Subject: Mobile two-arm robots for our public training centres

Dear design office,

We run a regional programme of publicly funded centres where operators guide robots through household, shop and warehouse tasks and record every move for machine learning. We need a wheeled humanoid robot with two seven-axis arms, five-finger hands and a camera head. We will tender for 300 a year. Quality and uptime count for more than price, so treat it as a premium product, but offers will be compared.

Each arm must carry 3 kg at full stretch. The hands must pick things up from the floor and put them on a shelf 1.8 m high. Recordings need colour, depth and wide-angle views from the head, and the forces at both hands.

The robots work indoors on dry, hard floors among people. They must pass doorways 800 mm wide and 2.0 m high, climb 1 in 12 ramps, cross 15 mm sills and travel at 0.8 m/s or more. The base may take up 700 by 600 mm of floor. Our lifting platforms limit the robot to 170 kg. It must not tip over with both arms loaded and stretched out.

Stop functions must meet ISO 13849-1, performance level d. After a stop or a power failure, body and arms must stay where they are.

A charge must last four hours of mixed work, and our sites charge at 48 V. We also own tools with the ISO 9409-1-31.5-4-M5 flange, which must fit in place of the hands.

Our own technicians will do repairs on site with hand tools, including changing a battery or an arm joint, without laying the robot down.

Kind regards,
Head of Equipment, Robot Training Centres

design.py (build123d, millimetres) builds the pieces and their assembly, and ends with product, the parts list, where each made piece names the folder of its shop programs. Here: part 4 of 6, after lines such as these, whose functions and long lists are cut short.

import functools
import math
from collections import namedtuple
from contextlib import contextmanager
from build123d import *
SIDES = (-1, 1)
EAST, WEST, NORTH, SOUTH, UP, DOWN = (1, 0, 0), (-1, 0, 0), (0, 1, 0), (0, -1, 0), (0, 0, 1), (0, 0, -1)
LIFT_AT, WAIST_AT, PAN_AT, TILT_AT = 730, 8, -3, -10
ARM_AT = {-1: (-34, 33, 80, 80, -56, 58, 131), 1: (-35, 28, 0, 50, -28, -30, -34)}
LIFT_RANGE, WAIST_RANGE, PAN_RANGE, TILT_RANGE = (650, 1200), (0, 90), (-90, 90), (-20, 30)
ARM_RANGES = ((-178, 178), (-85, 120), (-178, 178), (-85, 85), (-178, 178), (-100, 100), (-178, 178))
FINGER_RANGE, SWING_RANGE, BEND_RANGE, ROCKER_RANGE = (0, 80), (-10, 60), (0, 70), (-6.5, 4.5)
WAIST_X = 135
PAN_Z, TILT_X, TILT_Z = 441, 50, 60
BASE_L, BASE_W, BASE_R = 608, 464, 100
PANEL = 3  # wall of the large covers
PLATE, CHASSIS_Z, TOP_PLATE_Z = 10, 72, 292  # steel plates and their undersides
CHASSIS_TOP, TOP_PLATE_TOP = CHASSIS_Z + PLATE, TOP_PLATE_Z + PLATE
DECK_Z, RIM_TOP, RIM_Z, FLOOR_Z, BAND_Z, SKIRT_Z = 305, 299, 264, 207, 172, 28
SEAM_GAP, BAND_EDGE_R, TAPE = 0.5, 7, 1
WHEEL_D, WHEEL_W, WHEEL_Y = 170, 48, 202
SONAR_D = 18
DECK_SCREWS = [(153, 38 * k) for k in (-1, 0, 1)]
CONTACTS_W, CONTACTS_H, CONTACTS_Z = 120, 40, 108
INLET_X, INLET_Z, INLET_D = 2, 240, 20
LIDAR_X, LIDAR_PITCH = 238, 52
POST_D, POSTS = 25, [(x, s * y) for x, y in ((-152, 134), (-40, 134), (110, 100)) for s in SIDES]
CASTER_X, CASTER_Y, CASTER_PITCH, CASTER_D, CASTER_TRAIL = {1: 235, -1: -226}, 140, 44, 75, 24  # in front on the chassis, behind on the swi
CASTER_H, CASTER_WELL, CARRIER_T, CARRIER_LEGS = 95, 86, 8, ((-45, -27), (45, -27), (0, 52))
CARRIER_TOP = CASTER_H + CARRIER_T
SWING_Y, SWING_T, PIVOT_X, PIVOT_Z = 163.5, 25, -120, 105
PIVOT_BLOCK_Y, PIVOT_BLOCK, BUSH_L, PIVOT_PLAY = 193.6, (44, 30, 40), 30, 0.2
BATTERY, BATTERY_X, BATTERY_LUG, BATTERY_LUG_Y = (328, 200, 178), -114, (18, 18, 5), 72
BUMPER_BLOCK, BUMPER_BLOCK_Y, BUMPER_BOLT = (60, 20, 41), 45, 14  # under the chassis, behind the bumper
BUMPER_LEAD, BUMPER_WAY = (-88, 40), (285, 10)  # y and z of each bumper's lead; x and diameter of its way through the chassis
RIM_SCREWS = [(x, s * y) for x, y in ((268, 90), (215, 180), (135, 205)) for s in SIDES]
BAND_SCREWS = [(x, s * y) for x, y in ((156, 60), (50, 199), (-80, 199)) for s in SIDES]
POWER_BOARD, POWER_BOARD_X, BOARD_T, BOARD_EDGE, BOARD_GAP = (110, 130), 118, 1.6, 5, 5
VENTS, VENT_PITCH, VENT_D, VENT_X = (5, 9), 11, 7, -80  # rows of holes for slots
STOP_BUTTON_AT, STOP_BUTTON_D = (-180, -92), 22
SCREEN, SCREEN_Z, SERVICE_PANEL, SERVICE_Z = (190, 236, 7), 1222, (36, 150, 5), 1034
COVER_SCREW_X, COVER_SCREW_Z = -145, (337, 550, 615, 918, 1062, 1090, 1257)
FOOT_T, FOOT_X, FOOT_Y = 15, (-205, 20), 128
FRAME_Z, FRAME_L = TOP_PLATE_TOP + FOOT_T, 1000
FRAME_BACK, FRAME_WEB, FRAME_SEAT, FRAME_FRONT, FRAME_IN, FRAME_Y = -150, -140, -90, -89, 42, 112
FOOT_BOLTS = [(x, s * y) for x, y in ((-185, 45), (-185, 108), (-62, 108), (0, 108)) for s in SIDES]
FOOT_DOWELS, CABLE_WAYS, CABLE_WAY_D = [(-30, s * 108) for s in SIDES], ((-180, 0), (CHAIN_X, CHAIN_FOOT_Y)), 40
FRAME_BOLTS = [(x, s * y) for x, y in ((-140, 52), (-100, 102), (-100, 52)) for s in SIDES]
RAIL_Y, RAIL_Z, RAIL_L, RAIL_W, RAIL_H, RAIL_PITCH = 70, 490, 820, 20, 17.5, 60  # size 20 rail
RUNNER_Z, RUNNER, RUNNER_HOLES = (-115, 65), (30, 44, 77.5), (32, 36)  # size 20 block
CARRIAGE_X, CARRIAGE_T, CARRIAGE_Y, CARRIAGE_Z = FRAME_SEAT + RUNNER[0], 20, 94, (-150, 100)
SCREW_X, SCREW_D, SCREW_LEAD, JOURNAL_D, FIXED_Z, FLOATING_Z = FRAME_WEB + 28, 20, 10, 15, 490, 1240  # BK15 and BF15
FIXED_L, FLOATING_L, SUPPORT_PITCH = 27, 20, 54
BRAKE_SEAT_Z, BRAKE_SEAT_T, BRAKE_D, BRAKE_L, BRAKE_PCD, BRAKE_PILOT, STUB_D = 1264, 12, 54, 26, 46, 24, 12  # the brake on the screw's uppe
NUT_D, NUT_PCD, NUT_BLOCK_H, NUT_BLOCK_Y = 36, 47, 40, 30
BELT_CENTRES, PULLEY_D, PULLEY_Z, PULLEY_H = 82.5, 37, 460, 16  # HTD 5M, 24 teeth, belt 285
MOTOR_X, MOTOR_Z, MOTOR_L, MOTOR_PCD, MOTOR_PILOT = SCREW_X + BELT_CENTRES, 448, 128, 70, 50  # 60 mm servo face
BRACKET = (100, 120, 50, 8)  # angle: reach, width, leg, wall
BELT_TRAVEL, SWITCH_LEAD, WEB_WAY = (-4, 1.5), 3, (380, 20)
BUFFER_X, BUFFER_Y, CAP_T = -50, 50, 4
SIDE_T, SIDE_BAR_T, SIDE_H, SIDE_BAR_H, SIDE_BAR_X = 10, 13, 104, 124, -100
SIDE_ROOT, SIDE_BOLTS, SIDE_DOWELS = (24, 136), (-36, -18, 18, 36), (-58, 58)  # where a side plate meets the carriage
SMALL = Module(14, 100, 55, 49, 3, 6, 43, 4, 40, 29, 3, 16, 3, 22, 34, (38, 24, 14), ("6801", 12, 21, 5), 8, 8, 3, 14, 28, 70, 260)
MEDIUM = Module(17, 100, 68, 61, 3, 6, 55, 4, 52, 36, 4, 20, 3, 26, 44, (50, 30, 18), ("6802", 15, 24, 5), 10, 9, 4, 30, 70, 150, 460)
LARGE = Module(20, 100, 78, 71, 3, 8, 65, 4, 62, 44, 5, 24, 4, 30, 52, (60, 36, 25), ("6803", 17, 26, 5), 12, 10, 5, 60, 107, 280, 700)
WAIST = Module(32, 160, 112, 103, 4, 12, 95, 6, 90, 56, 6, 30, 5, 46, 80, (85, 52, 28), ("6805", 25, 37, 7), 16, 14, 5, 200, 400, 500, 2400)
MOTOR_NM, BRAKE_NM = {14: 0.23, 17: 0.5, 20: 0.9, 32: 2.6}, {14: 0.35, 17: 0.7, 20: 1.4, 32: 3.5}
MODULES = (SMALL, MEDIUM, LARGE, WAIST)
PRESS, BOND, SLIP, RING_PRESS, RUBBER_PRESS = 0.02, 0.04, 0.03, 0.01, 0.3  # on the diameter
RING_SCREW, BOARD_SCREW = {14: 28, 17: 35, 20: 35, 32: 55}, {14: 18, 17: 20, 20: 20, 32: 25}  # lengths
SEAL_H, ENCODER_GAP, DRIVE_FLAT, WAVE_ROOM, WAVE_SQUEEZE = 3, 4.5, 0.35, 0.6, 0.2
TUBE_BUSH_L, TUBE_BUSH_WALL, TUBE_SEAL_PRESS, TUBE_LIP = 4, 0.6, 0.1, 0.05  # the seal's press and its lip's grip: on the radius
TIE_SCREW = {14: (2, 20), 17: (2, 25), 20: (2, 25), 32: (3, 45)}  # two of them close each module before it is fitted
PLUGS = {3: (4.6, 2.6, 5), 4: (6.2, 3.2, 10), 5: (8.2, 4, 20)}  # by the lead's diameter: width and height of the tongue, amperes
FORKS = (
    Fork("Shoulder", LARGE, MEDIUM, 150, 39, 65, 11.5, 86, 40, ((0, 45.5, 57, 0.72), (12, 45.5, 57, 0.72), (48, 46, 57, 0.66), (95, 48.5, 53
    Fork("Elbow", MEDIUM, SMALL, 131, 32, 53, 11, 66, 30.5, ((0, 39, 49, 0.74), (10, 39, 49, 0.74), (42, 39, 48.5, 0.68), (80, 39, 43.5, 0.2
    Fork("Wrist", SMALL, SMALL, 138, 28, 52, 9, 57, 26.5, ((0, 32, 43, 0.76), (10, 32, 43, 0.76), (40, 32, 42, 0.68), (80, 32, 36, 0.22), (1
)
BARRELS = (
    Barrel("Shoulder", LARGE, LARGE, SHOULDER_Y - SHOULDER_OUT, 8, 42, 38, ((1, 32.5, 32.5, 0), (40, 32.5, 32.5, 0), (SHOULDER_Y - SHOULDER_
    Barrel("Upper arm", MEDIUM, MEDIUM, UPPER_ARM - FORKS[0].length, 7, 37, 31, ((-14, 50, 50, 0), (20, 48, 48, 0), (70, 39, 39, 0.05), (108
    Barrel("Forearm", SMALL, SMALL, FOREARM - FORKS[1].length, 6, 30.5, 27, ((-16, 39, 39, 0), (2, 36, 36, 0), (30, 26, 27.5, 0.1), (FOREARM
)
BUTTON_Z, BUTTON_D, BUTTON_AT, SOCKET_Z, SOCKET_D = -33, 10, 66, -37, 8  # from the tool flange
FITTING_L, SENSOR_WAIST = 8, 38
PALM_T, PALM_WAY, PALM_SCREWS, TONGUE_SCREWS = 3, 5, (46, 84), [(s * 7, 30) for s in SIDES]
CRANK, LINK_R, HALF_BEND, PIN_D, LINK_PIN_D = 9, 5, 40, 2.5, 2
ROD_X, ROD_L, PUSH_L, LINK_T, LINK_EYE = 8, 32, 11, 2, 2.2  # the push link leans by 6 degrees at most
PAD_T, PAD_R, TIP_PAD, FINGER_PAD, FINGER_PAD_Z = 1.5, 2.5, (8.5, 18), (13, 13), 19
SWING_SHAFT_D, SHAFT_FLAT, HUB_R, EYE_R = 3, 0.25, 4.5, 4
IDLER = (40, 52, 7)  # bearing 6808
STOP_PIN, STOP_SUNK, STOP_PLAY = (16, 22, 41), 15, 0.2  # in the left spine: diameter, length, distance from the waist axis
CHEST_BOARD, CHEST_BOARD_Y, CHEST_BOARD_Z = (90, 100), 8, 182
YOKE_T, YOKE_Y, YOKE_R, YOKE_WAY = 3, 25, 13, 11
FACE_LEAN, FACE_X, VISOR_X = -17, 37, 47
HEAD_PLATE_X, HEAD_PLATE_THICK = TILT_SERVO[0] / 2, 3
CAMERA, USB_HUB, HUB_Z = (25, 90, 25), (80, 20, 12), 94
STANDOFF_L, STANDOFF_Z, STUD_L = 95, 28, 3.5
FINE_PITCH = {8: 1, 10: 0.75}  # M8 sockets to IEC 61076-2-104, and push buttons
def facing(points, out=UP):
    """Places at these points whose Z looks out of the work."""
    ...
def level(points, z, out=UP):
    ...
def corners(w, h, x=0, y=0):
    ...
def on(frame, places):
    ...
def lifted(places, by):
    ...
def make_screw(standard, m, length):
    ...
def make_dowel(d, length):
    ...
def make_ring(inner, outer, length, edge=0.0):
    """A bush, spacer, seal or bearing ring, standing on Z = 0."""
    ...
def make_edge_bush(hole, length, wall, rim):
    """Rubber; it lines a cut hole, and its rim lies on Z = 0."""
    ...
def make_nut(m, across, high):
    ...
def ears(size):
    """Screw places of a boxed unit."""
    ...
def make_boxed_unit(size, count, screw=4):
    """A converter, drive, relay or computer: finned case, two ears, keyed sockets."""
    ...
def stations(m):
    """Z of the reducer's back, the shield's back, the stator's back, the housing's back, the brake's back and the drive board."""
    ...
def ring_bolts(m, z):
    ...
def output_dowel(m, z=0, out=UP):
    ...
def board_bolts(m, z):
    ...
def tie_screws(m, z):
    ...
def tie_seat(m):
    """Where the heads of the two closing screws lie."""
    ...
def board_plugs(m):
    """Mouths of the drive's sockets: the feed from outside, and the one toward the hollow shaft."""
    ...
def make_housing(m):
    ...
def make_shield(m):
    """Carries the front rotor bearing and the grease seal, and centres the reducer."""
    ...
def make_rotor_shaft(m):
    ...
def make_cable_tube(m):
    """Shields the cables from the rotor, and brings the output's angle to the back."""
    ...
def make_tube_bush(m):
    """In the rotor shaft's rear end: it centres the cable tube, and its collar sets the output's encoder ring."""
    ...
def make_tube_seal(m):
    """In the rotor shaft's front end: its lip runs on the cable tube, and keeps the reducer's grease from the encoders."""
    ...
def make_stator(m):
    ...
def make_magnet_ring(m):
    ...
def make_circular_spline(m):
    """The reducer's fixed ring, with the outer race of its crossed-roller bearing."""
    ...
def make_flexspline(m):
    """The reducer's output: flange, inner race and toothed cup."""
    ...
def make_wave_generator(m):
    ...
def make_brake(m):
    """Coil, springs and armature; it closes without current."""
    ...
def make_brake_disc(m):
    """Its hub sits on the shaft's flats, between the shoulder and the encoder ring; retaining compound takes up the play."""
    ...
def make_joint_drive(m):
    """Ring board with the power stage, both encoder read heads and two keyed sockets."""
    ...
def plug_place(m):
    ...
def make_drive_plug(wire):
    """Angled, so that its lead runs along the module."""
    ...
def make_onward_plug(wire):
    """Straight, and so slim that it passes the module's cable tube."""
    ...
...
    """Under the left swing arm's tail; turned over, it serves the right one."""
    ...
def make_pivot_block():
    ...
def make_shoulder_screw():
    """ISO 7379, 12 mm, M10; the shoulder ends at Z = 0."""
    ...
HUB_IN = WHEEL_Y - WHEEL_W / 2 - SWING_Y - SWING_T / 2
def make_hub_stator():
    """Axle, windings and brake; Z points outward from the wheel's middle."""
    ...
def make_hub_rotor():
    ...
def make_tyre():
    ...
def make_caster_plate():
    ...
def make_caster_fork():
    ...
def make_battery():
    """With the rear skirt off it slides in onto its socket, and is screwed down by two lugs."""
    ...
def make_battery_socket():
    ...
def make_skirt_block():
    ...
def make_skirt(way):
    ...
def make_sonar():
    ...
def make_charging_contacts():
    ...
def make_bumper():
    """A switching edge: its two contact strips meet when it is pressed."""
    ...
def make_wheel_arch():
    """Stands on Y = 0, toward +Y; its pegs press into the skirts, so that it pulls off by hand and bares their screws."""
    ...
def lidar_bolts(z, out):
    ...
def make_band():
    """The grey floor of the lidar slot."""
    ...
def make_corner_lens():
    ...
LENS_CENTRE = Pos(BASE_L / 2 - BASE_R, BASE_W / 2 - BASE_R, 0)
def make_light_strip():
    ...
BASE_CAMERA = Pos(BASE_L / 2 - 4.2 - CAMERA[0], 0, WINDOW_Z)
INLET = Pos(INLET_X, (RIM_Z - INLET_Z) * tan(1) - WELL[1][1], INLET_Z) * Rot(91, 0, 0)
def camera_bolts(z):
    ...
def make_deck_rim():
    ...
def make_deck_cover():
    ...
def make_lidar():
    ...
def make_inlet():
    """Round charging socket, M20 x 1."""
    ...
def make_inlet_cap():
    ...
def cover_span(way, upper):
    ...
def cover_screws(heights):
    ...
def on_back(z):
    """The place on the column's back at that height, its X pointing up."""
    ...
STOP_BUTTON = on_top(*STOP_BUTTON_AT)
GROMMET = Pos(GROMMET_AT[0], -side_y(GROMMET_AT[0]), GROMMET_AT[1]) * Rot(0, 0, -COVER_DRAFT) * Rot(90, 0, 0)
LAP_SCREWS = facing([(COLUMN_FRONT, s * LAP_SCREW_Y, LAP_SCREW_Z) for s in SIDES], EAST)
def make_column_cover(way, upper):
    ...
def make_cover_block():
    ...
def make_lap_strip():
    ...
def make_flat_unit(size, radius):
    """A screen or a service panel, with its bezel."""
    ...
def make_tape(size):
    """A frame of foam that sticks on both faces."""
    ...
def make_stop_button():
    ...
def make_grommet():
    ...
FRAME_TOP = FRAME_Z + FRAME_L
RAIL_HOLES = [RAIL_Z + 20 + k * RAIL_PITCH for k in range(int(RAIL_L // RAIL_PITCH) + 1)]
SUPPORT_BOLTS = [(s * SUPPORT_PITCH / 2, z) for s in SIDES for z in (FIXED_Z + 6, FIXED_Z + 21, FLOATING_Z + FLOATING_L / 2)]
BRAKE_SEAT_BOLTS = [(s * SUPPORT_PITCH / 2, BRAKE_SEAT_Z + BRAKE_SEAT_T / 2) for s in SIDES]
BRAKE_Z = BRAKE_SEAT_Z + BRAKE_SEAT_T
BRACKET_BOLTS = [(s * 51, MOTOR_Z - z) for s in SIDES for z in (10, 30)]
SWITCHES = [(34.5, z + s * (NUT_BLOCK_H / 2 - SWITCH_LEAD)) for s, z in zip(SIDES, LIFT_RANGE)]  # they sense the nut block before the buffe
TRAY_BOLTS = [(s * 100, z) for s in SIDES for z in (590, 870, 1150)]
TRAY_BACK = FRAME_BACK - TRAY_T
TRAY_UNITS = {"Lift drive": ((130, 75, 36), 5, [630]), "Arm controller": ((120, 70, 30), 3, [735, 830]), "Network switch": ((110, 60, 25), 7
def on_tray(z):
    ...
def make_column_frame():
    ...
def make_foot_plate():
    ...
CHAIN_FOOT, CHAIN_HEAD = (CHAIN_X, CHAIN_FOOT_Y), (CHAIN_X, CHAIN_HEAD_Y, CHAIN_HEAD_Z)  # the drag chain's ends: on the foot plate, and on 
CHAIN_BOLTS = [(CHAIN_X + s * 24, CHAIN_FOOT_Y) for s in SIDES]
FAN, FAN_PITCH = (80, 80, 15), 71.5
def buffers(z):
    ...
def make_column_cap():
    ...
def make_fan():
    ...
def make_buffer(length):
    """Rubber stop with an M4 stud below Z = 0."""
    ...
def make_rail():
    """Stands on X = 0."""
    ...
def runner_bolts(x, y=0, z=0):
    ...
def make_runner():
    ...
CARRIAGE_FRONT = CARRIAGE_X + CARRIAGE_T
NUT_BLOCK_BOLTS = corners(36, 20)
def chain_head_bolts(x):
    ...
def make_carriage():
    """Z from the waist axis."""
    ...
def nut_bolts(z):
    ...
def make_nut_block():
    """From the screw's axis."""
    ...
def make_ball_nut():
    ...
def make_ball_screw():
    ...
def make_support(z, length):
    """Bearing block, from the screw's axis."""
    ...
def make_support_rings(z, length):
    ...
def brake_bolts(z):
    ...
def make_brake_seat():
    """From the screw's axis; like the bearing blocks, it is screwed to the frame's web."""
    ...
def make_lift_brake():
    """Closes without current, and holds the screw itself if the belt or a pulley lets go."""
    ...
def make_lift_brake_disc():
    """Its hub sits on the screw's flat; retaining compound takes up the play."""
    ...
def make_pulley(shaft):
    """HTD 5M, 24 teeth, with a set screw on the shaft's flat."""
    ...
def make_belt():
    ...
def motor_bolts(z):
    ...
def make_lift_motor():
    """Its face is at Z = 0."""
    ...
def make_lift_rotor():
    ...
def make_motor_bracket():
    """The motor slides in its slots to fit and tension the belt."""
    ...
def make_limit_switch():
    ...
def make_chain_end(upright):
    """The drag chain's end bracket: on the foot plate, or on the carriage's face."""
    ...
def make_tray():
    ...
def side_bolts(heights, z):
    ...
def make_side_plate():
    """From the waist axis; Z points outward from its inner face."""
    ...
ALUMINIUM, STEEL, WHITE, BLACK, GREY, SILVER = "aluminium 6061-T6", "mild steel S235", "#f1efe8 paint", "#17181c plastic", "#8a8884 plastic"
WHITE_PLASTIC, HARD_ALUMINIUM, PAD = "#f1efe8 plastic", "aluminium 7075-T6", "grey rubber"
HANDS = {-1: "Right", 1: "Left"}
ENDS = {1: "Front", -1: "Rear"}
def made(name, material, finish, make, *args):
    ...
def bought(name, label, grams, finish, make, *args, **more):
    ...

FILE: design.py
def thread(d, pitch, z0, z1, male=True):
    return {"threads": [{"male": male, "d": d, "pitch": pitch, "from": [0, 0, z0], "to": [0, 0, z1]}]}


for m in MODULES:
    n, (code, journal, outer, width), mass = m.size, m.bearing, m.stator[0] ** 2 * m.stator[2] / 1000
    made(f"Housing {n}", ALUMINIUM, SILVER, make_housing, m)
    made(f"Shield {n}", ALUMINIUM, SILVER, make_shield, m)
    made(f"Rotor shaft {n}", "alloy steel 42CrMo4", "steel", make_rotor_shaft, m)
    made(f"Cable tube {n}", "stainless steel 304", "stainless steel", make_cable_tube, m)
    motor = f"frameless motor {m.stator[0]} x {m.stator[2]}, 48 V {m.watts} W, {MOTOR_NM[n]} Nm"
    bought(f"Stator {n}", motor, 2.7 * mass, "copper", make_stator, m)
    bought(f"Magnet ring {n}", motor, 0.7 * mass, "nickel", make_magnet_ring, m)
    reducer = f"strain wave reducer size {n}, {m.ratio}:1, with crossed-roller bearing"
    for part, make, share in (("Circular spline", make_circular_spline, 0.52), ("Flexspline", make_flexspline, 0.38), ("Wave generator", make_wave_generator, 0.1)):
        bought(f"{part} {n}", reducer, share * m.grams, "steel", make, m)
    brake = f"spring-applied brake {m.body - 2} x {m.brake}, {BRAKE_NM[n]} Nm, 24 V 4 W"
    bought(f"Brake {n}", brake, 0.0036 * m.body**2 * m.brake, "blackened steel", make_brake, m)
    bought(f"Brake disc {n}", brake, 0.15 * m.body, "steel", make_brake_disc, m)
    bought(f"Inner ring {code}", f"BEARING {code}", 0, None, make_ring, journal, journal + (3.7 if m is WAIST else 2.8), width)
    bought(f"Outer ring {code}", f"BEARING {code}", 0, None, make_ring, journal + (3.8 if m is WAIST else 2.9), outer, width, 0.3)
    bought(f"Lip seal {n}", f"shaft seal {journal} x {journal + 6} x {SEAL_H} NBR", 1, "black rubber", make_ring, journal, journal + 6 + RUBBER_PRESS, SEAL_H, 0.3, material="rubber NBR")
    bought(f"Motor encoder ring {n}", f"magnetic encoder ring {journal + 11} x 1.5", 3, "dark grey plastic", make_ring, journal - 0.5, journal + 11, 1.5)
    bought(f"Output encoder ring {n}", f"absolute encoder ring {journal + 5} x 1.2", 2, "dark grey plastic", make_ring, m.tube + BOND, journal + 5, 1.2)
    bought(f"Joint drive {n}", f"ring servo drive {m.body - 1}, 48 V, {round(m.watts / 16)} A peak in the phases, CAN FD, two encoder heads, brake output", 0.35 * m.body, "green plastic", make_joint_drive, m)
    bought(f"Wave washer {n}", f"bearing preload wave washer {outer} mm, 1.5 free, 30 N at {WAVE_ROOM}", 0.4, "steel", make_ring, outer - 3.4, outer - 0.4, WAVE_ROOM + WAVE_SQUEEZE, flexible=True, material="spring steel")
    bought(f"Tube bush {n}", f"collared PTFE bush {m.tube} x {m.tube + 2 * TUBE_BUSH_WALL:g} x {TUBE_BUSH_L}", 0.3, WHITE_PLASTIC, make_tube_bush, m, material="PTFE")
    bought(f"Tube seal {n}", f"FKM lip sleeve {m.tube} x {m.tube + 2 * TUBE_BUSH_WALL:g} x {TUBE_BUSH_L}", 0.2, "black rubber", make_tube_seal, m, material="rubber FKM")
for wire, (*_, amps) in PLUGS.items():
    bought(f"Drive plug {wire}", f"angled power and CAN plug, keyed, friction-locked, 48 V {amps} A", 0.5 * wire, "black plastic", make_drive_plug, wire)
    bought(f"Onward plug {wire}", f"slim power and CAN plug, keyed, friction-locked, 48 V {amps} A", 0.3 * wire, "black plastic", make_onward_plug, wire)
bought("Drive spacer", "spacer 4.5 x 2.7 x 4.5", 0.3, "brass", make_ring, 2.7, 4.5, ENCODER_GAP)

for barrel, fork in zip(BARRELS, FORKS):
    made(f"{barrel.name} barrel link", ALUMINIUM, SILVER, make_barrel_link, barrel)
    made(f"{barrel.name} barrel shell", "PC-ABS", WHITE_PLASTIC, make_barrel_shell, barrel)
    made(f"{fork.name} fork link", HARD_ALUMINIUM, SILVER, make_fork_link, fork)
    made(f"{fork.name} fork shell", "PC-ABS", WHITE_PLASTIC, make_fork_shell, fork)
    made(f"{fork.name} saddle", "PC-ABS", WHITE_PLASTIC, make_saddle, fork)
made("Wrist sleeve", ALUMINIUM, SILVER, make_wrist_sleeve)
bought("Force sensor", "six-axis force sensor 200 N 7 Nm, 24 V 1 W, with tool outputs", 150, "stainless steel", make_force_sensor)
bought("Wrist button", "short lit push button M10 x 0.75 with flying leads, 24 V", 3, "#35b4f5 plastic", make_lit_button, **thread(BUTTON_D, FINE_PITCH[BUTTON_D], 0, -FITTING_L))
bought("Wrist plug", "front-mounting socket M8 x 1 with flying leads and angled plug, 24 V 3 A", 14, "nickel", make_wrist_plug, **thread(SOCKET_D, FINE_PITCH[SOCKET_D], 0, -FITTING_L))

made("Hand collar", ALUMINIUM, "#b3a27c paint", make_hand_collar)
made("Palm plate", ALUMINIUM, SILVER, make_palm_plate)
made("Knuckle", ALUMINIUM, SILVER, make_knuckle)
made("Phalanx", HARD_ALUMINIUM, "#a39884 paint", make_phalanx)
made("Finger link", "stainless steel 304", "stainless steel", make_finger_link, LINK_L)
made("Push link", "stainless steel 304", "stainless steel", make_finger_link, PUSH_L)
made("Tip pad", "rubber NBR", PAD, make_pad, TIP_PAD)
made("Finger pad", "rubber NBR", PAD, make_pad, FINGER_PAD)
made("Palm pad", "rubber NBR", PAD, make_palm_pad)
made("Fingertip", "aluminium A356", "#a39884 paint", make_fingertip, False)
made("Thumb tip", "aluminium A356", "#a39884 paint", make_fingertip, True)
made("Thumb base", "aluminium A356", "#57534a paint", make_thumb_base)
made("Hand back", "PC-ABS", "#dedbd2 plastic", make_hand_back)
for side, hand in HANDS.items():
    made(f"{hand} palm", "PC-ABS", "#57534a plastic", make_hand_palm, side)
LINEAR_SERVO, SWING_SERVO, BEND_SERVO = (f"{kind}, 24 V 3 W, self-locking" for kind in ("linear servo 12 mm stroke, 150 N", "micro servo 0.8 Nm", "worm servo 10 mm, 0.5 Nm"))
bought("Finger servo", LINEAR_SERVO, 26, "blackened steel", make_finger_servo)
bought("Finger rod", LINEAR_SERVO, 2, "steel", make_finger_rod)
bought("Swing servo", SWING_SERVO, 17, "blackened steel", make_swing_servo)
bought("Swing shaft", SWING_SERVO, 1, "steel", make_servo_shaft, SWING_SHAFT_D, 15.5, 8)
bought("Bend servo", BEND_SERVO, 14, "blackened steel", make_bend_servo)
bought("Bend shaft", BEND_SERVO, 0.5, "steel", make_servo_shaft, PIN_D, 10.4, 5.5)
bought("Hand controller", "six-channel servo controller in a milled aluminium case, 24 V 1 A, CAN", 8, "anodised aluminium", make_hand_controller)
for name, d, length in (("Joint pin", PIN_D, 12), ("Link pin", LINK_PIN_D, 8), ("Crank pin", LINK_PIN_D, 12), ("Rod pin", LINK_PIN_D, 5)):
    bought(name, f"hardened oversize dowel pin {d + PRESS:g} x {length}", 0.006 * d * d * length, "steel", make_dowel, d + PRESS, length)

made("Waist flange", ALUMINIUM, SILVER, make_waist_flange)
made("Stub axle", ALUMINIUM, SILVER, make_stub_axle)
made("Stop pin", "alloy steel 42CrMo4", "steel", make_dowel, *STOP_PIN[:2])
made("Pilot sleeve", "stainless steel 303", "stainless steel", make_pilot_sleeve)
made("Shoulder block", ALUMINIUM, SILVER, make_shoulder_block)
made("Chest tray", "aluminium 5052-H32", "aluminium", make_chest_tray)
made("Chest board", "FR4", "green plastic", make_board, CHEST_BOARD)
made("Chest window", "PC", "#3b3c42 plastic", make_chest_window)
for way, end in ENDS.items():
    made(f"{HANDS[way]} spine", ALUMINIUM, SILVER, make_spine, way)
    made(f"{end} waist shell", "PC-ABS", BLACK, make_waist_shell, way)
    made(f"{end} chest shell", "PC-ABS", WHITE_PLASTIC, make_chest_shell, way)
    made(f"{end} collar", "PC-ABS", BLACK, make_collar, way)
bought("Idler inner ring", "ball bearing 6808, 40 x 52 x 7", 12, "steel", make_ring, IDLER[0], IDLER[0] + 3.7, IDLER[2])
bought("Idler outer ring", "ball bearing 6808, 40 x 52 x 7", 21, "steel", make_ring, IDLER[0] + 3.8, IDLER[1], IDLER[2], 0.3)
bought("Board spacer", f"spacer 6 x 3.2 x {BOARD_GAP}", 1, "brass", make_ring, 3.2, 6, BOARD_GAP)

made("Neck post", ALUMINIUM, SILVER, make_neck_post)
made("Cowl", "PC-ABS", BLACK, make_cowl)
made("Yoke", STEEL, "black paint", make_yoke)
bought("Cowl sleeve", f"spacer {COWL_SLEEVE} x 3.2 x {COWL_FLOOR}", 0.1, "steel", make_ring, 3.2, COWL_SLEEVE, COWL_FLOOR)
made("Head plate", "aluminium 5052-H32", "aluminium", make_head_plate)
made("Camera bracket", "aluminium 5052-H32", "black anodised aluminium", make_camera_bracket)
made("Helmet", "PC-ABS", WHITE_PLASTIC, make_helmet)
made("Face ring", "PC-ABS", WHITE_PLASTIC, make_face_ring)
made("Visor", "PC", "#0b0c12 plastic", make_visor)
for part, label, grams, make in (("Pan servo", "hollow", 260, make_pan_servo), ("Pan horn", "hollow", 30, make_pan_horn), ("Tilt servo", "two-horn", 170, make_tilt_servo), ("Tilt horns", "two-horn", 25, make_tilt_horns)):
    bought(part, f"{label} geared servo 50:1, 4 Nm, 24 V 25 W, absolute encoder, CAN", grams, "blackened steel", make)
bought("Head camera", "depth camera 90 x 25 x 25, USB 5 V 3 W", 72, "black plastic", make_depth_camera, "behind")
bought("USB hub", "USB 3 hub, four ports, fibre uplink with simplex LC plug, 24 V 12 W", 55, "dark grey paint", make_boxed_unit, USB_HUB, 6, 3)
bought("Camera spacer", f"standoff M3 x {STANDOFF_L}, male and female", 9, "aluminium", make_standoff, STANDOFF_L, **thread(3, 0.5, 0, -STUD_L))
FISHEYE_L = {"Front fisheye": 117, "Side fisheye": 78}
for name, length in FISHEYE_L.items():
    bought(name, f"fisheye camera on a {length} mm tube, USB 5 V 1 W", 30, "black plastic", make_fisheye, length, name.startswith("Side"))

made("Chassis plate", STEEL, "black paint", make_chassis_plate)
made("Top plate", STEEL, "black paint", make_top_plate)
made("Caster carrier", STEEL, "black paint", make_carrier)
made("Post", STEEL, "zinc steel", make_post)
made("Swing arm", STEEL, "zinc steel", make_swing_arm)
made("Pivot block", STEEL, "zinc steel", make_pivot_block)
made("Caster shoe", STEEL, "zinc steel", make_caster_shoe)
made("Bumper block", ALUMINIUM, "aluminium", make_bumper_block)
made("Skirt block", "ABS", WHITE_PLASTIC, make_skirt_block)
bought("Bumper", "pressure-sensitive safety edge 11 x 25, EPDM, self-adhesive, cut to length, with two-channel lead, 24 V", 170, "black rubber", make_bumper, material="rubber EPDM")
made("Wheel arch", "rubber EPDM", "black rubber", make_wheel_arch)
made("Band", "ABS", GREY, make_band)
made("Deck rim", "ABS", GREY, make_deck_rim)
made("Deck cover", "ABS", WHITE_PLASTIC, make_deck_cover)
made("Corner lens", "PC", "#7cc4ff plastic", make_corner_lens)
made("Power board", "FR4", "green plastic", make_board, POWER_BOARD)
for way, end in ENDS.items():
    made(f"{end} skirt", "ABS", WHITE_PLASTIC, make_skirt, way)
    made(f"{end} lower cover", "ABS", WHITE_PLASTIC, make_column_cover, way, False)
    made(f"{end} upper cover", "ABS", WHITE_PLASTIC, make_column_cover, way, True)
HUB = "hub motor 170 mm, 48 V 300 W, with encoder and brake"
bought("Hub stator", HUB, 2400, "steel", make_hub_stator, **thread(AXLE_D, 1.5, -WHEEL_W / 2 - HUB_IN - SWING_T, -WHEEL_W / 2 - HUB_IN - SWING_T - 10))
bought("Hub rotor", HUB, 1700, "#26272b paint", make_hub_rotor)
bought("Tyre", HUB, 400, "black rubber", make_tyre)
bought("Axle nut", "ISO4035 M16x1.5", 0, None, make_nut, AXLE_D, 24, 8)
bought("Pivot bush", "sintered bronze bush 12 x 16 x 30", 18, "bronze", make_ring, PIVOT_D, PIVOT_D + 4 + 2 * PRESS, BUSH_L, 0.4)
bought("Shoulder screw", "shoulder screw ISO 7379 12 x 30, M10", 48, "blackened steel", make_shoulder_screw, **thread(10, 1.5, 0, -16))
CASTER = "swivel caster 75 mm, 95 high, plate 60 x 60, 100 kg"
bought("Caster plate", CASTER, 160, "zinc steel", make_caster_plate)
bought("Caster fork", CASTER, 130, "zinc steel", make_caster_fork)
bought("Caster wheel", CASTER, 150, "grey rubber", make_ring, 8.1, CASTER_D, 24, 3)
bought("Carrier spacer", f"spacer 16 x 8.4 x {CASTER_H - CHASSIS_TOP}", 15, "zinc steel", make_ring, 8.4, 16, CASTER_H - CHASSIS_TOP)
bought("Cable clip", "P-clip for 6 mm cable, M4", 3, "zinc steel", make_cable_clip)
bought("Battery", "slide-in lithium iron phosphate battery 48 V 40 Ah, 80 A, with protection, thermistor, switch input and two guarded charging ports", 20000, "#2b4a78 paint", make_battery)
bought("Battery socket", "blind-mate drawer connector with guide pins, 48 V 100 A, two charging pairs and signal pins", 160, "black plastic", make_battery_socket)
LABELS = {
    "Wheel drive": ("two-channel servo drive 48 V 2 x 20 A, brake outputs", 550), "Converter": ("DC converter 48 V to 24 V 240 W", 230), "Contactor": ("DC contactor 48 V 100 A with mirror contact, coil 24 V 3 W", 210),
    "Base controller": ("base controller with IMU, 24 V 5 W", 120), "Safety relay": ("two-channel safety relay for stop button and safety edges, with feedback loop, monitored reset and a delayed output, 24 V 2 W", 190), "Lift drive": ("servo drive 48 V 25 A, two brake outputs, second encoder input and braking clamp", 480),
    "Arm controller": ("arm controller, CAN FD, 24 V 10 W", 320), "Network switch": ("Ethernet switch 6 ports, 24 V 4 W", 220), "Supply terminal": ("fused terminal block 24 V, four ways of 5 A", 70),
    "Computer": ("industrial Jetson AGX Orin 64 GB computer with fan, Wi-Fi and fibre USB card, 24 V 60 W", 900),
}
for name, (size, count, _) in {**BASE_UNITS, **DECK_UNITS, **TRAY_UNITS}.items():
    bought(name, *LABELS[name], "dark grey paint", make_boxed_unit, size, count)
bought("Sonar", "ultrasonic sensor M18, 5 V 0.1 W", 9, WHITE_PLASTIC, make_sonar, **thread(SONAR_D, 1, 0, -14))
bought("Sonar nut", "panel nut M18 x 1", 2, "black plastic", make_nut, SONAR_D, 24, 4)
bought("Charging contacts", "docking contacts 48 V 20 A, with infrared receivers for the dock's beacon", 140, "black plastic", make_charging_contacts)
bought("Light strip", "blue LED strip 24 V 1 W", 5, "#7cc4ff plastic", make_light_strip)
bought("Lidar", "scanning lidar 270 deg, 24 V 3 W", 190, "#10202e plastic", make_lidar)
bought("Base camera", "depth camera 90 x 25 x 25 with front glass, USB 5 V 3 W", 80, "black plastic", make_depth_camera, "below")
bought("Charging inlet", "round charging socket M20, 48 V 20 A", 45, "chrome", make_inlet, **thread(INLET_D, 1, 0, -16))
bought("Inlet nut", "panel nut M20 x 1", 8, "nickel", make_nut, INLET_D, 25, 4)
bought("Inlet cap", "dust cap on a tether", 6, "black rubber", make_inlet_cap)

made("Foot plate", ALUMINIUM, "aluminium", make_foot_plate)
made("Column frame", "aluminium 6063-T6", "black anodised aluminium", make_column_frame)
made("Column cap", "aluminium 5052-H32", "aluminium", make_column_cap)
made("Carriage", ALUMINIUM, SILVER, make_carriage)
made("Nut block", ALUMINIUM, SILVER, make_nut_block)
made("Brake seat", ALUMINIUM, SILVER, make_brake_seat)
made("Motor bracket", ALUMINIUM, "aluminium", make_motor_bracket)
made("Side plate", ALUMINIUM, SILVER, make_side_plate)
made("Tray", "aluminium 5052-H32", "aluminium", make_tray)
made("Cover block", "ABS", WHITE_PLASTIC, make_cover_block)
made("Lap strip", "ABS", WHITE_PLASTIC, make_lap_strip)
GUIDE, BALL_SCREW, SERVO, BELT = "linear guide size 20", "ball screw 20 x 10 with flanged nut", "servo motor 60 mm, 48 V 400 W, brake 2 Nm, multi-turn encoder", "HTD 5M"
bought("Rail", GUIDE, 1800, "steel", make_rail)
bought("Runner", GUIDE, 300, "steel", make_runner)
bought("Ball screw", BALL_SCREW, 1850, "steel", make_ball_screw, **thread(JOURNAL_D, 1, FIXED_Z, PULLEY_Z + PULLEY_H))
bought("Ball nut", BALL_SCREW, 330, "steel", make_ball_nut)
for name, label, z, length in (("Fixed", "BK15 with paired angular-contact bearings", FIXED_Z, FIXED_L), ("Floating", "BF15", FLOATING_Z, FLOATING_L)):
    bought(f"{name} support", f"bearing block {label}", 20 * length, "blackened steel", make_support, z, length)
    bought(f"{name} support rings", f"bearing block {label}", 2 * length, "steel", make_support_rings, z, length)
LIFT_BRAKE = f"spring-applied brake {BRAKE_D} x {BRAKE_L} with encoder, 2 Nm, 24 V 10 W"
bought("Lift brake", LIFT_BRAKE, 300, "blackened steel", make_lift_brake)
bought("Lift brake disc", LIFT_BRAKE, 35, "steel", make_lift_brake_disc)
bought("Side dowel", "hardened dowel pin ISO 8734 8 x 24", 9.4, "steel", make_dowel, 8 + RING_PRESS, 24)
bought("Locknut", "locknut M15 x 1", 18, "blackened steel", make_nut, JOURNAL_D, 22, 8)
bought("Screw pulley", f"toothed pulley {BELT} 24 teeth, bore 12", 45, "aluminium", make_pulley, 12)
bought("Motor pulley", f"toothed pulley {BELT} 24 teeth, bore 14", 43, "aluminium", make_pulley, 14)
bought("Belt", f"toothed belt {BELT} 285 x 9", 11, "black rubber", make_belt, material="rubber CR")
bought("Washer M5", "ISO7089 M5", 0, None, make_ring, 5.3, 10, 1)
bought("Lift motor", SERVO, 1400, "black paint", make_lift_motor)
bought("Lift rotor", SERVO, 350, "steel", make_lift_rotor)
LOW_BUFFER, HIGH_BUFFER = LIFT_RANGE[0] + CARRIAGE_Z[0] - MOTOR_Z - BRACKET[3], FRAME_TOP - LIFT_RANGE[1] - CARRIAGE_Z[1]
for name, length in (("Lower buffer", LOW_BUFFER), ("Upper buffer", HIGH_BUFFER)):
    bought(name, f"rubber buffer 16 x {length}, M4", 0.3 * length, "black rubber", make_buffer, length, **thread(4, 0.7, 0, -4))
bought("Limit switch", "inductive limit switch 24 V", 8, "yellow plastic", make_limit_switch)
bought("Chain foot", "drag chain end bracket with strain relief, upright", 20, "black plastic", make_chain_end, True)
bought("Chain head", "drag chain end bracket with strain relief, flat", 20, "black plastic", make_chain_end, False)
bought("Fan", "fan 80 x 15, 24 V 2 W", 60, "black plastic", make_fan)
bought("Screen", "touch screen 10 inch, 24 V 6 W", 420, "#0b0c12 plastic", make_flat_unit, SCREEN, 8)
bought("Service panel", "panel with main switch, reset button, hold-to-run brake release button and USB sockets, 24 V", 70, "black plastic", make_flat_unit, SERVICE_PANEL, 8)
bought("Stop button", "two-channel mushroom stop button 22 mm, 24 V", 55, "red plastic", make_stop_button, **thread(STOP_BUTTON_D, 1.5, 0, -14))
for name, size in (("Screen", SCREEN), ("Service panel", SERVICE_PANEL)):
    bought(f"{name} tape", f"die-cut foam mounting tape {size[0] - 2} x {size[1] - 2} x {TAPE}", 2, "black foam", make_tape, size, material="foam")
bought("Stop button gasket", "flat gasket 22 x 30 x 1", 0.5, "black rubber", make_ring, STOP_BUTTON_D + 0.2, 30, TAPE, material="rubber NBR")
bought("Stop button nut", "panel nut M22 x 1.5", 4, "black plastic", make_nut, STOP_BUTTON_D, 28, 6)
bought("Grommet", "cable grommet 12 x 5", 1, "black rubber", make_grommet, material="rubber NBR")
for name, *size in (("Deck", CABLE_WAY_D, PLATE + FOOT_T, 1.5, 2), ("Chassis", BUMPER_WAY[1], PLATE, 1.5, 1.5), ("Web", WEB_WAY[1], FRAME_WEB - FRAME_BACK, 1.5, 2), ("Head", HEAD_WAY_D, HEAD_PLATE_THICK, 1, 1.5), ("Yoke", YOKE_WAY, YOKE_T, 1, 0.5), ("Palm", PALM_WAY, PALM_T, 0.8, 0.6)):
    bought(f"{name} bush", f"edge bush for a hole of {size[0]} x {size[1]}", 0.5 + 0.004 * size[0] * size[1] * size[2], "black rubber", make_edge_bush, *size, material="rubber NBR")


# ================================================================ putting it together

COPIES, BODIES, JOINS, JOINTS, STOPS, LOOPS, COUPLES, DRIVES, TOOLS, WHEELS = {}, {"base": []}, [], [], [], [], [], [], [], []
ORDER, BENCHES = [], []


def point(frame, p=(0, 0, 0)):
    return [round(v, 3) for v in (frame * Pos(*p)).position]


def heading(frame, d=UP):
    return [round(v, 6) for v in ((frame * Pos(*d)).position - frame.position).normalized()]


def copy(name, body, place):
    COPIES.setdefault(name, []).append(place)
    BODIES.setdefault(body, []).append(label := f"{name}-{len(COPIES[name])}")
    return label


def step(labels, way, travel, **more):
    (BENCHES[-1] if BENCHES else ORDER).append({"put": list(labels), **({"from": list(way), "travel": travel} if way else {}), **more})
    return labels


def put(name, body, place, way=UP, travel=60):
    """Adds a copy, which comes from its own direction way."""
    return step([copy(name, body, place)], heading(place, way), travel)[0]


def put_all(name, body, places, way=UP, travel=40):
    """Adds copies; those that come from one side go in one step."""
    labels, sides = [copy(name, body, p) for p in places], {}
    for label, place in zip(labels, places):
        sides.setdefault(tuple(round(v, 5) for v in heading(place, way)), []).append(label)
    for side, some in sides.items():
        step(some, side, travel)
    return labels


def put_unit(parts, way=UP, travel=60):
    """Adds the parts (name, body, place) of one bought unit together."""
    return step([copy(*part) for part in parts], heading(parts[0][2], way), travel)


@contextmanager
def bench(name, way, travel, **more):
    """What is put inside is built aside, and then comes in as one."""
    BENCHES.append(steps := [])
    yield
    BENCHES.pop()
    ORDER.append({"group": name, "steps": steps})
    step([f"@{name}"], way, travel, **more)


def screws(m, length, body, places, standard="ISO4762", travel=None):
    kind = {"ISO4762": "Cap screw M", "ISO7380": "Button screw M", "ISO10642": "Countersunk screw M", "ISO4026": "Set screw M", "TAPPING": "Tapping screw "}[standard]
    name = f"{kind}{m}x{length}"
    bought(name, f"{standard} {'M' * (standard != 'TAPPING')}{m}x{length}", 0, "blackened steel", make_screw, standard, m, length)
    return put_all(name, body, places, UP, travel or length + 5)


def dowels(d, length, body, places, host, sunk):
    """Pins pressed into their host by sunk."""
    name = f"Dowel {d}x{length}"
    bought(name, f"ISO2338 {d}x{length}", 0, None, make_dowel, d, length)
    labels = put_all(name, body, lifted(places, -sunk), UP, length + 5)
    join("press", host, *labels)
    return labels


def join(how, host, *labels):
    JOINS.extend([label, host, how] for label in labels)


def joint(name, parent, child, frame, axis=UP, limits=None, now=0.0, kind="hinge", **more):
    span = {"range": [round(v - now, 3) for v in limits]} if limits else {}
    JOINTS.append({"name": name, "type": kind, "on": parent, "moves": child, "at": point(frame), "axis": heading(frame, axis), **span, **more})


def drive(name, by, rated, peak, speed, brake):
    DRIVES.append({"joint": name, "by": by, "rated": rated, "peak": peak, "speed": speed, "brake": brake})


def bearing(m, fixed, rotor, place, way):
    code = m.bearing[0]
    return put_unit([(f"Inner ring {code}", rotor, place), (f"Outer ring {code}", fixed, place)], way, 30)


def module(m, name, place, output, fixed, moving, speed, chained=True):
    """Builds and closes a joint module on the bench, slides it into its link, and bolts it there; chained: it feeds the next one."""
    n, rotor = m.size, f"{name} rotor"
    gear, shield, stator, back, brake, board = stations(m)
    with bench(f"{name} module", heading(place), 15 - board):
        housing = put(f"Housing {n}", fixed, place)
        put(f"Wave washer {n}", fixed, place * Pos(0, 0, back + 1.5 - WAVE_ROOM))
        winding = put(f"Stator {n}", fixed, place)
        with bench(f"{name} rotor set", heading(place), 80):
            shaft = put(f"Rotor shaft {n}", rotor, place)
            magnets = put(f"Magnet ring {n}", rotor, place)
            sleeves = put(f"Tube seal {n}", rotor, place * Pos(0, 0, gear + 9 - TUBE_BUSH_L), UP, 10), put(f"Tube bush {n}", rotor, place, DOWN, 10)
            front = bearing(m, fixed, rotor, place * Pos(0, 0, shield), UP)
            rear = bearing(m, fixed, rotor, place * Pos(0, 0, back + 1.5), DOWN)
        with bench(f"{name} shield set", heading(place), 25):
            cover = put(f"Shield {n}", fixed, place)
            seal = put(f"Lip seal {n}", fixed, place * Pos(0, 0, gear), UP, 10)
        _, disc = put_unit([(f"Brake {n}", fixed, place), (f"Brake disc {n}", rotor, place)], DOWN, 25)
        motor_ring = put(f"Motor encoder ring {n}", rotor, place * Pos(0, 0, brake - 2), DOWN, 10)
        with bench(f"{name} reducer set", heading(place), 10 - board):
            _, flexspline, generator = put_unit([(f"Circular spline {n}", fixed, place), (f"Flexspline {n}", moving, output), (f"Wave generator {n}", rotor, place)])
            tube = put(f"Cable tube {n}", moving, output, DOWN, 60)
            dowels(m.dowel, 8, moving, on(output, output_dowel(m)), flexspline, 4)
        screws(*TIE_SCREW[n], fixed, on(place, tie_screws(m, tie_seat(m))))
        output_ring = put(f"Output encoder ring {n}", moving, output * Pos(0, 0, board + 0.8), DOWN, 10)
        put_all("Drive spacer", fixed, on(place, board_bolts(m, brake)), UP, 10)
        driver = put(f"Joint drive {n}", fixed, place, DOWN, 15)
        screws(2.5, BOARD_SCREW[n], fixed, on(place, board_bolts(m, board - BOARD_T)))
        if chained:
            join("press", driver, put(f"Onward plug {m.wire}", fixed, place * Pos(*board_plugs(m)[1]), NORTH, 6))
    screws(m.bolt, RING_SCREW[n], fixed, on(place, ring_bolts(m, -m.bolt - 1)))
    join("press", driver, put(f"Drive plug {m.wire}", fixed, place * plug_place(m), NORTH, 8))
    join("glue", housing, winding)
    join("glue", shaft, magnets, disc, generator, motor_ring)
    join("glue", tube, flexspline, output_ring)
    join("press", shaft, front[0], rear[0], *sleeves)
    join("press", cover, seal)
    join("glue", cover, front[1])
    joint(rotor, fixed, rotor, place)
    COUPLES.append({"follows": rotor, "drive": name, "ratio": -m.ratio, "between": [generator, flexspline], "unit": True})
    drive(name, [winding, magnets], m.rated, m.peak, speed, True)


# ---------------------------------------------------------------- base


def caster(way, side, body):
    name, place = f"{ENDS[way].lower()} {HANDS[side].lower()} caster", Pos(CASTER_X[way], side * CASTER_Y, 0)
    axle = place * Pos(-CASTER_TRAIL, 0, CASTER_D / 2) * Rot(-90, 0, 0)
    *_, roller = put_unit([("Caster plate", body, place), ("Caster fork", name, place), ("Caster wheel", f"{name} wheel", axle * Pos(0, 0, -12))], DOWN, CASTER_H)
    screws(6, 10, body, caster_bolts(way, side, CASTER_H - 3))
    joint(name, body, name, place * Pos(0, 0, CASTER_H - 12))
    joint(f"{name} wheel", name, f"{name} wheel", axle)
    WHEELS.append([f"{name} wheel", roller])

def wheel(side):
    name, axle = f"{HANDS[side].lower()} wheel", Pos(0, side * SWING_Y, WHEEL_D / 2)
    rocker, hub = f"{HANDS[side].lower()} rocker", Pos(0, side * WHEEL_Y, WHEEL_D / 2) * Rot(-90 * side, 0, 0) * Rot(0, 0, 90 - 90 * side)
    inward = Rot(90 * side, 0, 0)
    pivot = Pos(PIVOT_X, side * (PIVOT_BLOCK_Y - PIVOT_BLOCK[1] / 2), PIVOT_Z) * inward
    put("Pivot block", "base", Pos(PIVOT_X, side * PIVOT_BLOCK_Y, CHASSIS_TOP))
    screws(8, 20, "base", [p for p in pivot_bolts(CHASSIS_Z) if p.position.Y * side > 0])
    joint(rocker, "base", rocker, pivot, (0, 0, -side), ROCKER_RANGE)  # the floor sets it: from the crest of a 20 mm sill to the foot of a ramp of 1 in 8
    with bench(rocker, UP, 150):
        arm = put("Swing arm", rocker, axle)
        join("press", arm, put("Pivot bush", rocker, pivot * Pos(0, 0, PIVOT_PLAY / 2), UP, 35))
        stator, rotor, tyre = put_unit([("Hub stator", rocker, hub), ("Hub rotor", name, hub), ("Tyre", name, hub)])
        put("Axle nut", rocker, axle * inward * Pos(0, 0, SWING_T / 2), UP, 20)
        screws(6, 12, rocker, [axle * Pos(0, 0, 19)], "ISO4026")
        put("Caster shoe", rocker, Location() if side > 0 else Pos(0, 0, CASTER_H + CARRIER_TOP) * Rot(180, 0, 0), (0, 0, -side), 20)
        screws(8, 25, rocker, on(axle, shoe_bolts(0, ARM_TOP)))
        caster(-1, side, rocker)
    put("Shoulder screw", "base", pivot, UP, 50)
    joint(name, rocker, name, hub, (0, 0, side))
    STOPS.extend({"joint": rocker, "at": end, "between": [arm, "Chassis plate-1"]} for end in ROCKER_RANGE)
    drive(name, [stator, rotor], 10, 25, 675, True)
    WHEELS.append([name, tyre])


def level_flats(place):
    """The place, turned so that a nut's flats lie above and below."""
    return Location(Plane(place.position, x_dir=Vector(heading(place)).cross(Vector(UP)), z_dir=heading(place)))


def boxed_units(units):
    for name, (size, _, places) in units.items():
        put_all(name, "base", places)
        screws(4, 10, "base", [p * ear for p in places for ear in ears(size)])


def chassis():
    plate = put("Chassis plate", "base", Location())
    join("press", plate, put("Chassis bush", "base", Pos(BUMPER_WAY[0], BUMPER_LEAD[0], CHASSIS_TOP), UP, 15))
    put_all("Bumper block", "base", bumper_blocks(), DOWN, 20)
    screws(6, 50, "base", [place * bolt for place in bumper_blocks() for bolt in bumper_bolts(CHASSIS_Z - BUMPER_BLOCK[2])])
    put_all("Carrier spacer", "base", carrier_legs(CHASSIS_TOP), UP, 20)
    put_all("Caster carrier", "base", [carrier(side) for side in SIDES])
    screws(8, 30, "base", carrier_legs(CARRIER_TOP))
    for side in SIDES:
        caster(1, side, "base")
        wheel(side)
    put("Battery socket", "base", Location())
    screws(6, 14, "base", battery_socket_bolts(CHASSIS_TOP + BATTERY_LUG[2]))
    put_all("Cable clip", "base", wheel_clips(), UP, 20)
    screws(4, 10, "base", [clip * CLIP_SCREW for clip in wheel_clips()])
    boxed_units(BASE_UNITS)
    circuit_board("Power board", POWER_BOARD, "base", POWER_BOARD_FRAME, 14)
    put_all("Post", "base", level(POSTS, CHASSIS_TOP))
    screws(8, 25, "base", level(POSTS, CHASSIS_Z, DOWN))


def skirts():
    """Battery and skirts go on after the deck, and come off again with the robot on its wheels; the fuses lie behind the front skirt."""
    put("Battery", "base", Location(), WEST, 380)
    screws(6, 14, "base", battery_bolts(CHASSIS_TOP + BATTERY_LUG[2]))
    for way, end in ENDS.items():
        with bench(f"{end.lower()} skirt", (way, 0, 0), 320):
            skirt = put(f"{end} skirt", "base", Location())
            join("glue", skirt, *put_all("Skirt block", "base", skirt_blocks(way), UP, 200))
            put_all("Sonar", "base", sonars(way), UP, 20)
            put_all("Sonar nut", "base", [level_flats(p) for p in lifted(sonars(way), -PANEL - 4)], DOWN, 15)
            join("glue", skirt, put("Bumper", "base", Rot(0, 0, 90 - 90 * way), DOWN, 40))
            if way < 0:
                join("glue", skirt, put("Charging contacts", "base", Pos(-BASE_L / 2, 0, CONTACTS_Z), WEST, 20))
        screws(4, 12, "base", skirt_screws(way), "ISO7380")
    for side in SIDES:
        arch = put("Wheel arch", "base", Rot(0, 0, 90 - 90 * side) * Pos(0, BASE_W / 2, 0), NORTH, 20)
        join("press", "Front skirt-1", arch)
        join("press", "Rear skirt-1", arch)


def circuit_board(name, size, body, frame, length):
    put_all("Board spacer", body, on(frame, board_holes(size, 0)), UP, 10)
    put(name, body, frame * Pos(0, 0, BOARD_GAP), UP, 30)
    screws(3, length, body, on(frame, board_holes(size, BOARD_GAP + BOARD_T)))


CAP_PLACE, CAP_EYE = Pos(-14, -BASE_W / 2 - 12, 196) * Rot(55, 0, 0), (10, 10, 5)


def deck():
    with bench("deck", UP, 150):
        put("Deck rim", "base", Location())
        step([copy("Base camera", "base", BASE_CAMERA)], None, 0, path=[[-8, 0, 0], [0, 0, 50]])
        screws(3, 10, "base", camera_bolts(RIM_Z))
        put("Charging inlet", "base", INLET, UP, 25)
        put("Inlet nut", "base", INLET * Pos(0, 0, -PANEL - 4), DOWN, 20)
        with bench("top plate", UP, 60):
            join("press", put("Top plate", "base", Location()), *put_all("Deck bush", "base", level(CABLE_WAYS, TOP_PLATE_Z, DOWN), UP, 30))
            boxed_units(DECK_UNITS)
        screws(4, 12, "base", level(RIM_SCREWS, RIM_Z + 25, DOWN))
        with bench("band", DOWN, 100):
            band = put("Band", "base", Location())
            for turn in (Location(), Pos(LENS_CENTRE.position.X, -LENS_CENTRE.position.Y, 0) * Rot(0, 0, -90) * LENS_CENTRE.inverse()):
                lens = put("Corner lens", "base", turn, DOWN, 40)
                join("glue", lens, band, put("Light strip", "base", turn, DOWN, 40))
            put("Lidar", "base", Pos(LIDAR_X, 0, FLOOR_Z))
            screws(3, 8, "base", lidar_bolts(FLOOR_Z - PANEL, DOWN))
        screws(2.9, 13, "base", level(BAND_SCREWS, FLOOR_Z - PANEL, DOWN), "TAPPING")
    screws(8, 25, "base", level(POSTS, TOP_PLATE_TOP), "ISO10642")
    join("glue", "Top plate-1", put("Deck cover", "base", Location()))
    screws(3, 10, "base", level(DECK_SCREWS, DECK_Z), "ISO10642")
    skirts()
    put("Inlet cap", "inlet cap", CAP_PLACE, UP, 20)
    joint("inlet cap", "base", "inlet cap", CAP_PLACE * Pos(*CAP_EYE), kind="ball", slack=True)


# ---------------------------------------------------------------- column

LIFT = Pos(0, 0, LIFT_AT)
AXLE = Pos(WAIST_X, 0, LIFT_AT)


def lift_screw():
    axis = Pos(SCREW_X, 0, 0)
    with bench("lift screw", EAST, 120):
        screw, nut = put_unit([("Ball screw", "lift screw", axis), ("Ball nut", "carriage", axis * LIFT)])
        put("Nut block", "carriage", axis * LIFT, UP, 600)
        screws(6, 20, "carriage", on(axis * LIFT, nut_bolts(-NUT_BLOCK_H / 2 - 10)))
        for name, way in (("Fixed", DOWN), ("Floating", UP)):
            _, rings = put_unit([(f"{name} support", "base", axis), (f"{name} support rings", "lift screw", axis)], way, 70)
            join("press", screw, rings)
        with bench("lift brake", UP, 40):
            put("Brake seat", "base", axis)
            _, disc = put_unit([("Lift brake", "base", axis), ("Lift brake disc", "lift screw", axis)], UP, 20)
            screws(3, 35, "base", on(axis, brake_bolts(BRAKE_Z + BRAKE_L)))
        join("glue", screw, disc)
        put("Locknut", "lift screw", axis * Pos(0, 0, FIXED_Z - 8), DOWN, 40)
        driven = put("Screw pulley", "lift screw", axis * Pos(0, 0, PULLEY_Z), DOWN, 25)
        screws(4, 10, "lift screw", facing([(SCREW_X + 15, 0, PULLEY_Z + PULLEY_H / 2)], EAST), "ISO4026")
    screws(5, 45, "base", on_face(SUPPORT_BOLTS + BRAKE_SEAT_BOLTS, SCREW_X + 10))
    shaft = Pos(MOTOR_X, 0, MOTOR_Z)
    with bench("lift motor", EAST, 120):
        put("Motor bracket", "base", Location())
        case, rotor = put_unit([("Lift motor", "base", shaft), ("Lift rotor", "lift motor", shaft)], DOWN, 60)
        put_all("Washer M5", "base", on(shaft, motor_bolts(BRACKET[3])), UP, 10)
        screws(5, 16, "base", on(shaft, motor_bolts(BRACKET[3] + 1)))
        driver = put("Motor pulley", "lift motor", Pos(MOTOR_X, 0, PULLEY_Z), UP, 25)
        screws(4, 10, "lift motor", facing([(MOTOR_X + 16, 0, PULLEY_Z + PULLEY_H / 2)], EAST), "ISO4026")
        low = put_all("Lower buffer", "base", facing(buffers(MOTOR_Z + BRACKET[3])), UP, 10)
    screws(6, 16, "base", on_face(BRACKET_BOLTS, FRAME_FRONT + BRACKET[3]))
    step([belt := copy("Belt", "base", Pos(SCREW_X + BELT_CENTRES / 2, 0, PULLEY_Z + 3.5))], None, 0, in_place="wound")  # slipped over with the motor slid back
    joint("lift", "base", "carriage", Pos(FRAME_SEAT, 0, LIFT_AT), UP, LIFT_RANGE, LIFT_AT, "slide")
    joint("lift screw", "base", "lift screw", axis * Pos(0, 0, FIXED_Z))
    joint("lift motor", "base", "lift motor", shaft)
    COUPLES.append({"follows": "lift screw", "drive": "lift", "ratio": -360 / SCREW_LEAD, "between": [screw, nut], "unit": True})
    COUPLES.append({"follows": "lift motor", "drive": "lift screw", "between": [driver, driven], "belt": belt})
    STOPS.append({"joint": "lift", "at": LIFT_RANGE[0] - LIFT_AT, "between": ["Carriage-1", low[0]]})
    drive("lift", [case, rotor], 720, 2100, 150, True)


def column():
    with bench("column", UP, 60):
        put("Column frame", "base", Location())
        put("Foot plate", "base", Location(), DOWN)
        screws(8, 22, "base", level(FRAME_BOLTS, TOP_PLATE_TOP + 8.4, DOWN))
        for side in SIDES:
            rail = Pos(FRAME_SEAT, side * RAIL_Y, 0)
            put("Rail", "base", rail, EAST, 30)
            screws(5, 18, "base", on(rail, on_face([(0, z) for z in RAIL_HOLES], RAIL_H - 8.5)))
            for z in RUNNER_Z:
                put("Runner", "carriage", rail * Pos(0, 0, LIFT_AT + z), UP, 760)
        join("press", "Column frame-1", put("Web bush", "base", on_face([(0, WEB_WAY[0])], FRAME_WEB)[0], UP, 15))
        switches = [Pos(FRAME_WEB, y, z) * Rot(0, 90, 0) for y, z in SWITCHES]
        put_all("Limit switch", "base", switches, UP, 70)
        screws(3, 16, "base", lifted(switches, 10))
        lift_screw()
        put("Carriage", "carriage", LIFT, EAST)
        screws(5, 20, "carriage", on(LIFT, [p for s in SIDES for z in RUNNER_Z for p in runner_bolts(CARRIAGE_FRONT - 5.2, s * RAIL_Y, z)]))
        screws(6, 30, "carriage", on(LIFT, on_face(NUT_BLOCK_BOLTS, CARRIAGE_FRONT)))
        put("Chain head", "carriage", LIFT * Pos(*CHAIN_HEAD), EAST)
        screws(4, 10, "carriage", on(LIFT, chain_head_bolts(CARRIAGE_FRONT + 3)))
        put("Chain foot", "base", Pos(*CHAIN_FOOT, FRAME_Z), UP, 40)
        screws(4, 12, "base", level(CHAIN_BOLTS, FRAME_Z + 3))
        with bench("column cap", UP, 40):
            put("Column cap", "base", Location())
            high = put_all("Upper buffer", "base", facing(buffers(FRAME_TOP), DOWN), UP, 10)
            put("Fan", "base", Pos(VENT_X, 0, FRAME_TOP + CAP_T))
            screws(4, 20, "base", level(corners(FAN_PITCH, FAN_PITCH, VENT_X, 0), FRAME_TOP + CAP_T + FAN[2]), "ISO7380")
        screws(8, 20, "base", level(FRAME_BOLTS[:4], FRAME_TOP + CAP_T))
    STOPS.append({"joint": "lift", "at": LIFT_RANGE[1] - LIFT_AT, "between": ["Carriage-1", high[0]]})
    dowels(8, 24, "base", level(FOOT_DOWELS, FRAME_Z), "Top plate-1", 24)
    screws(10, 25, "base", level(FOOT_BOLTS[:4], FRAME_Z), travel=FRAME_L + 30)
    screws(10, 25, "base", level(FOOT_BOLTS[4:], FRAME_Z))
    with bench("tray", WEST, 60):
        put("Tray", "base", Location())
        for name, (size, _, heights) in TRAY_UNITS.items():
            put_all(name, "base", [on_tray(z) for z in heights])
            screws(4, 8, "base", [on_tray(z) * ear for z in heights for ear in ears(size)])
    screws(4, 10, "base", on_face(TRAY_BOLTS, TRAY_BACK, WEST))
    for side in SIDES:
        frame = side_plate(side)
        put("Side plate", "carriage", frame, UP, 30)
        join("press", "Carriage-1", *put_all("Side dowel", "carriage", on(frame, side_bolts(SIDE_DOWELS, -12)), UP, 30))
        screws(8, 20, "carriage", on(frame, side_bolts(SIDE_BOLTS, SIDE_BAR_T - 8.2)))


def side_plate(side):
    return AXLE * Pos(0, side * CARRIAGE_Y, 0) * Rot(-90 * side, 0, 0)


def column_covers():
    for upper, name in ((False, "lower"), (True, "upper")):
        low, high = cover_span(1, upper)
        with bench(f"front {name} cover", EAST, 350):
            cover = put(f"Front {name} cover", "base", Location())
            for side in SIDES:
                places = [Pos(0, 0, z) * Rot(90 - 90 * side, 0, 0) for z in COVER_SCREW_Z if low < z < high]
                join("glue", cover, *put_all("Cover block", "base", places, WEST, 40))
            if not upper:
                join("glue", cover, put("Lap strip", "base", Location(), UP, 40))
    screws(2.9, 9.5, "base", LAP_SCREWS, "TAPPING")
    for upper, name in ((False, "lower"), (True, "upper")):
        with bench(f"rear {name} cover", WEST, 150):
            cover = put(f"Rear {name} cover", "base", Location())
            unit, place = ("Screen", on_back(SCREEN_Z)) if upper else ("Service panel", on_back(SERVICE_Z))
            join("glue", put(f"{unit} tape", "base", place, UP, 20), cover, put(unit, "base", place * Pos(0, 0, TAPE), UP, 20))
            if upper:
                put("Stop button gasket", "base", STOP_BUTTON, UP, 10)
                put("Stop button", "base", STOP_BUTTON * Pos(0, 0, TAPE - 0.15), UP, 50)
                put("Stop button nut", "base", STOP_BUTTON * Pos(0, 0, -PANEL - 6), DOWN, 40)
            else:
                join("press", cover, put("Grommet", "base", GROMMET, UP, 15))
    screws(4, 45, "base", lifted(cover_screws(COVER_SCREW_Z), 0.08), "ISO7380")


# ---------------------------------------------------------------- torso and head

TORSO = AXLE * Rot(0, WAIST_AT, 0)
NECK = TORSO * Pos(0, 0, PAN_Z) * Rot(0, 0, PAN_AT)
FACE = NECK * TILT * Rot(0, TILT_AT + FACE_LEAN, 0)


def arm_frames(side):
    """Frames of the seven links; a link's Z runs outward, and its Y is the bending axis."""
    angles, frame, frames = ARM_AT[side], TORSO * shoulder_module(side), []
    for k, (barrel, fork) in enumerate(zip(BARRELS, FORKS)):
        frames.append(frame := frame * Rot(0, 0, angles[2 * k]))
        frames.append(frame := frame * Pos(0, 0, barrel.length) * Rot(0, angles[2 * k + 1], 0))
        frame = frame * Pos(0, 0, fork.length)
    return [*frames, frame * Rot(0, 0, angles[6])]


def link_name(side, k):
    return f"{HANDS[side].lower()} link {k + 1}" if k >= 0 else "torso"


def axis_name(side, k):
    return f"{HANDS[side].lower()} {('shoulder pitch', 'shoulder swing', 'upper arm roll', 'elbow', 'forearm roll', 'wrist bend', 'wrist roll')[k]}"


def module_place(side, k):
    """Where the housing of arm axis k lies."""
    frames = arm_frames(side)
    if k == 0:
        return TORSO * shoulder_module(side) * Rot(0, 0, -90)
    return frames[k - 1] * (pitch_module(BARRELS[k // 2]) if k % 2 else Pos(0, 0, FORKS[k // 2 - 1].length))


ARM_MODULES = (LARGE, LARGE, MEDIUM, MEDIUM, SMALL, SMALL, SMALL)


def arm_module(side, k):
    frame = arm_frames(side)[k]
    output = frame * ear_frame(FORKS[k // 2]) if k % 2 else frame
    module(ARM_MODULES[k], axis_name(side, k), module_place(side, k), output, link_name(side, k - 1), link_name(side, k), 150 if k < 2 else 180, k < 6)
    joint(axis_name(side, k), link_name(side, k - 1), link_name(side, k), output, UP, ARM_RANGES[k], ARM_AT[side][k])
    return output
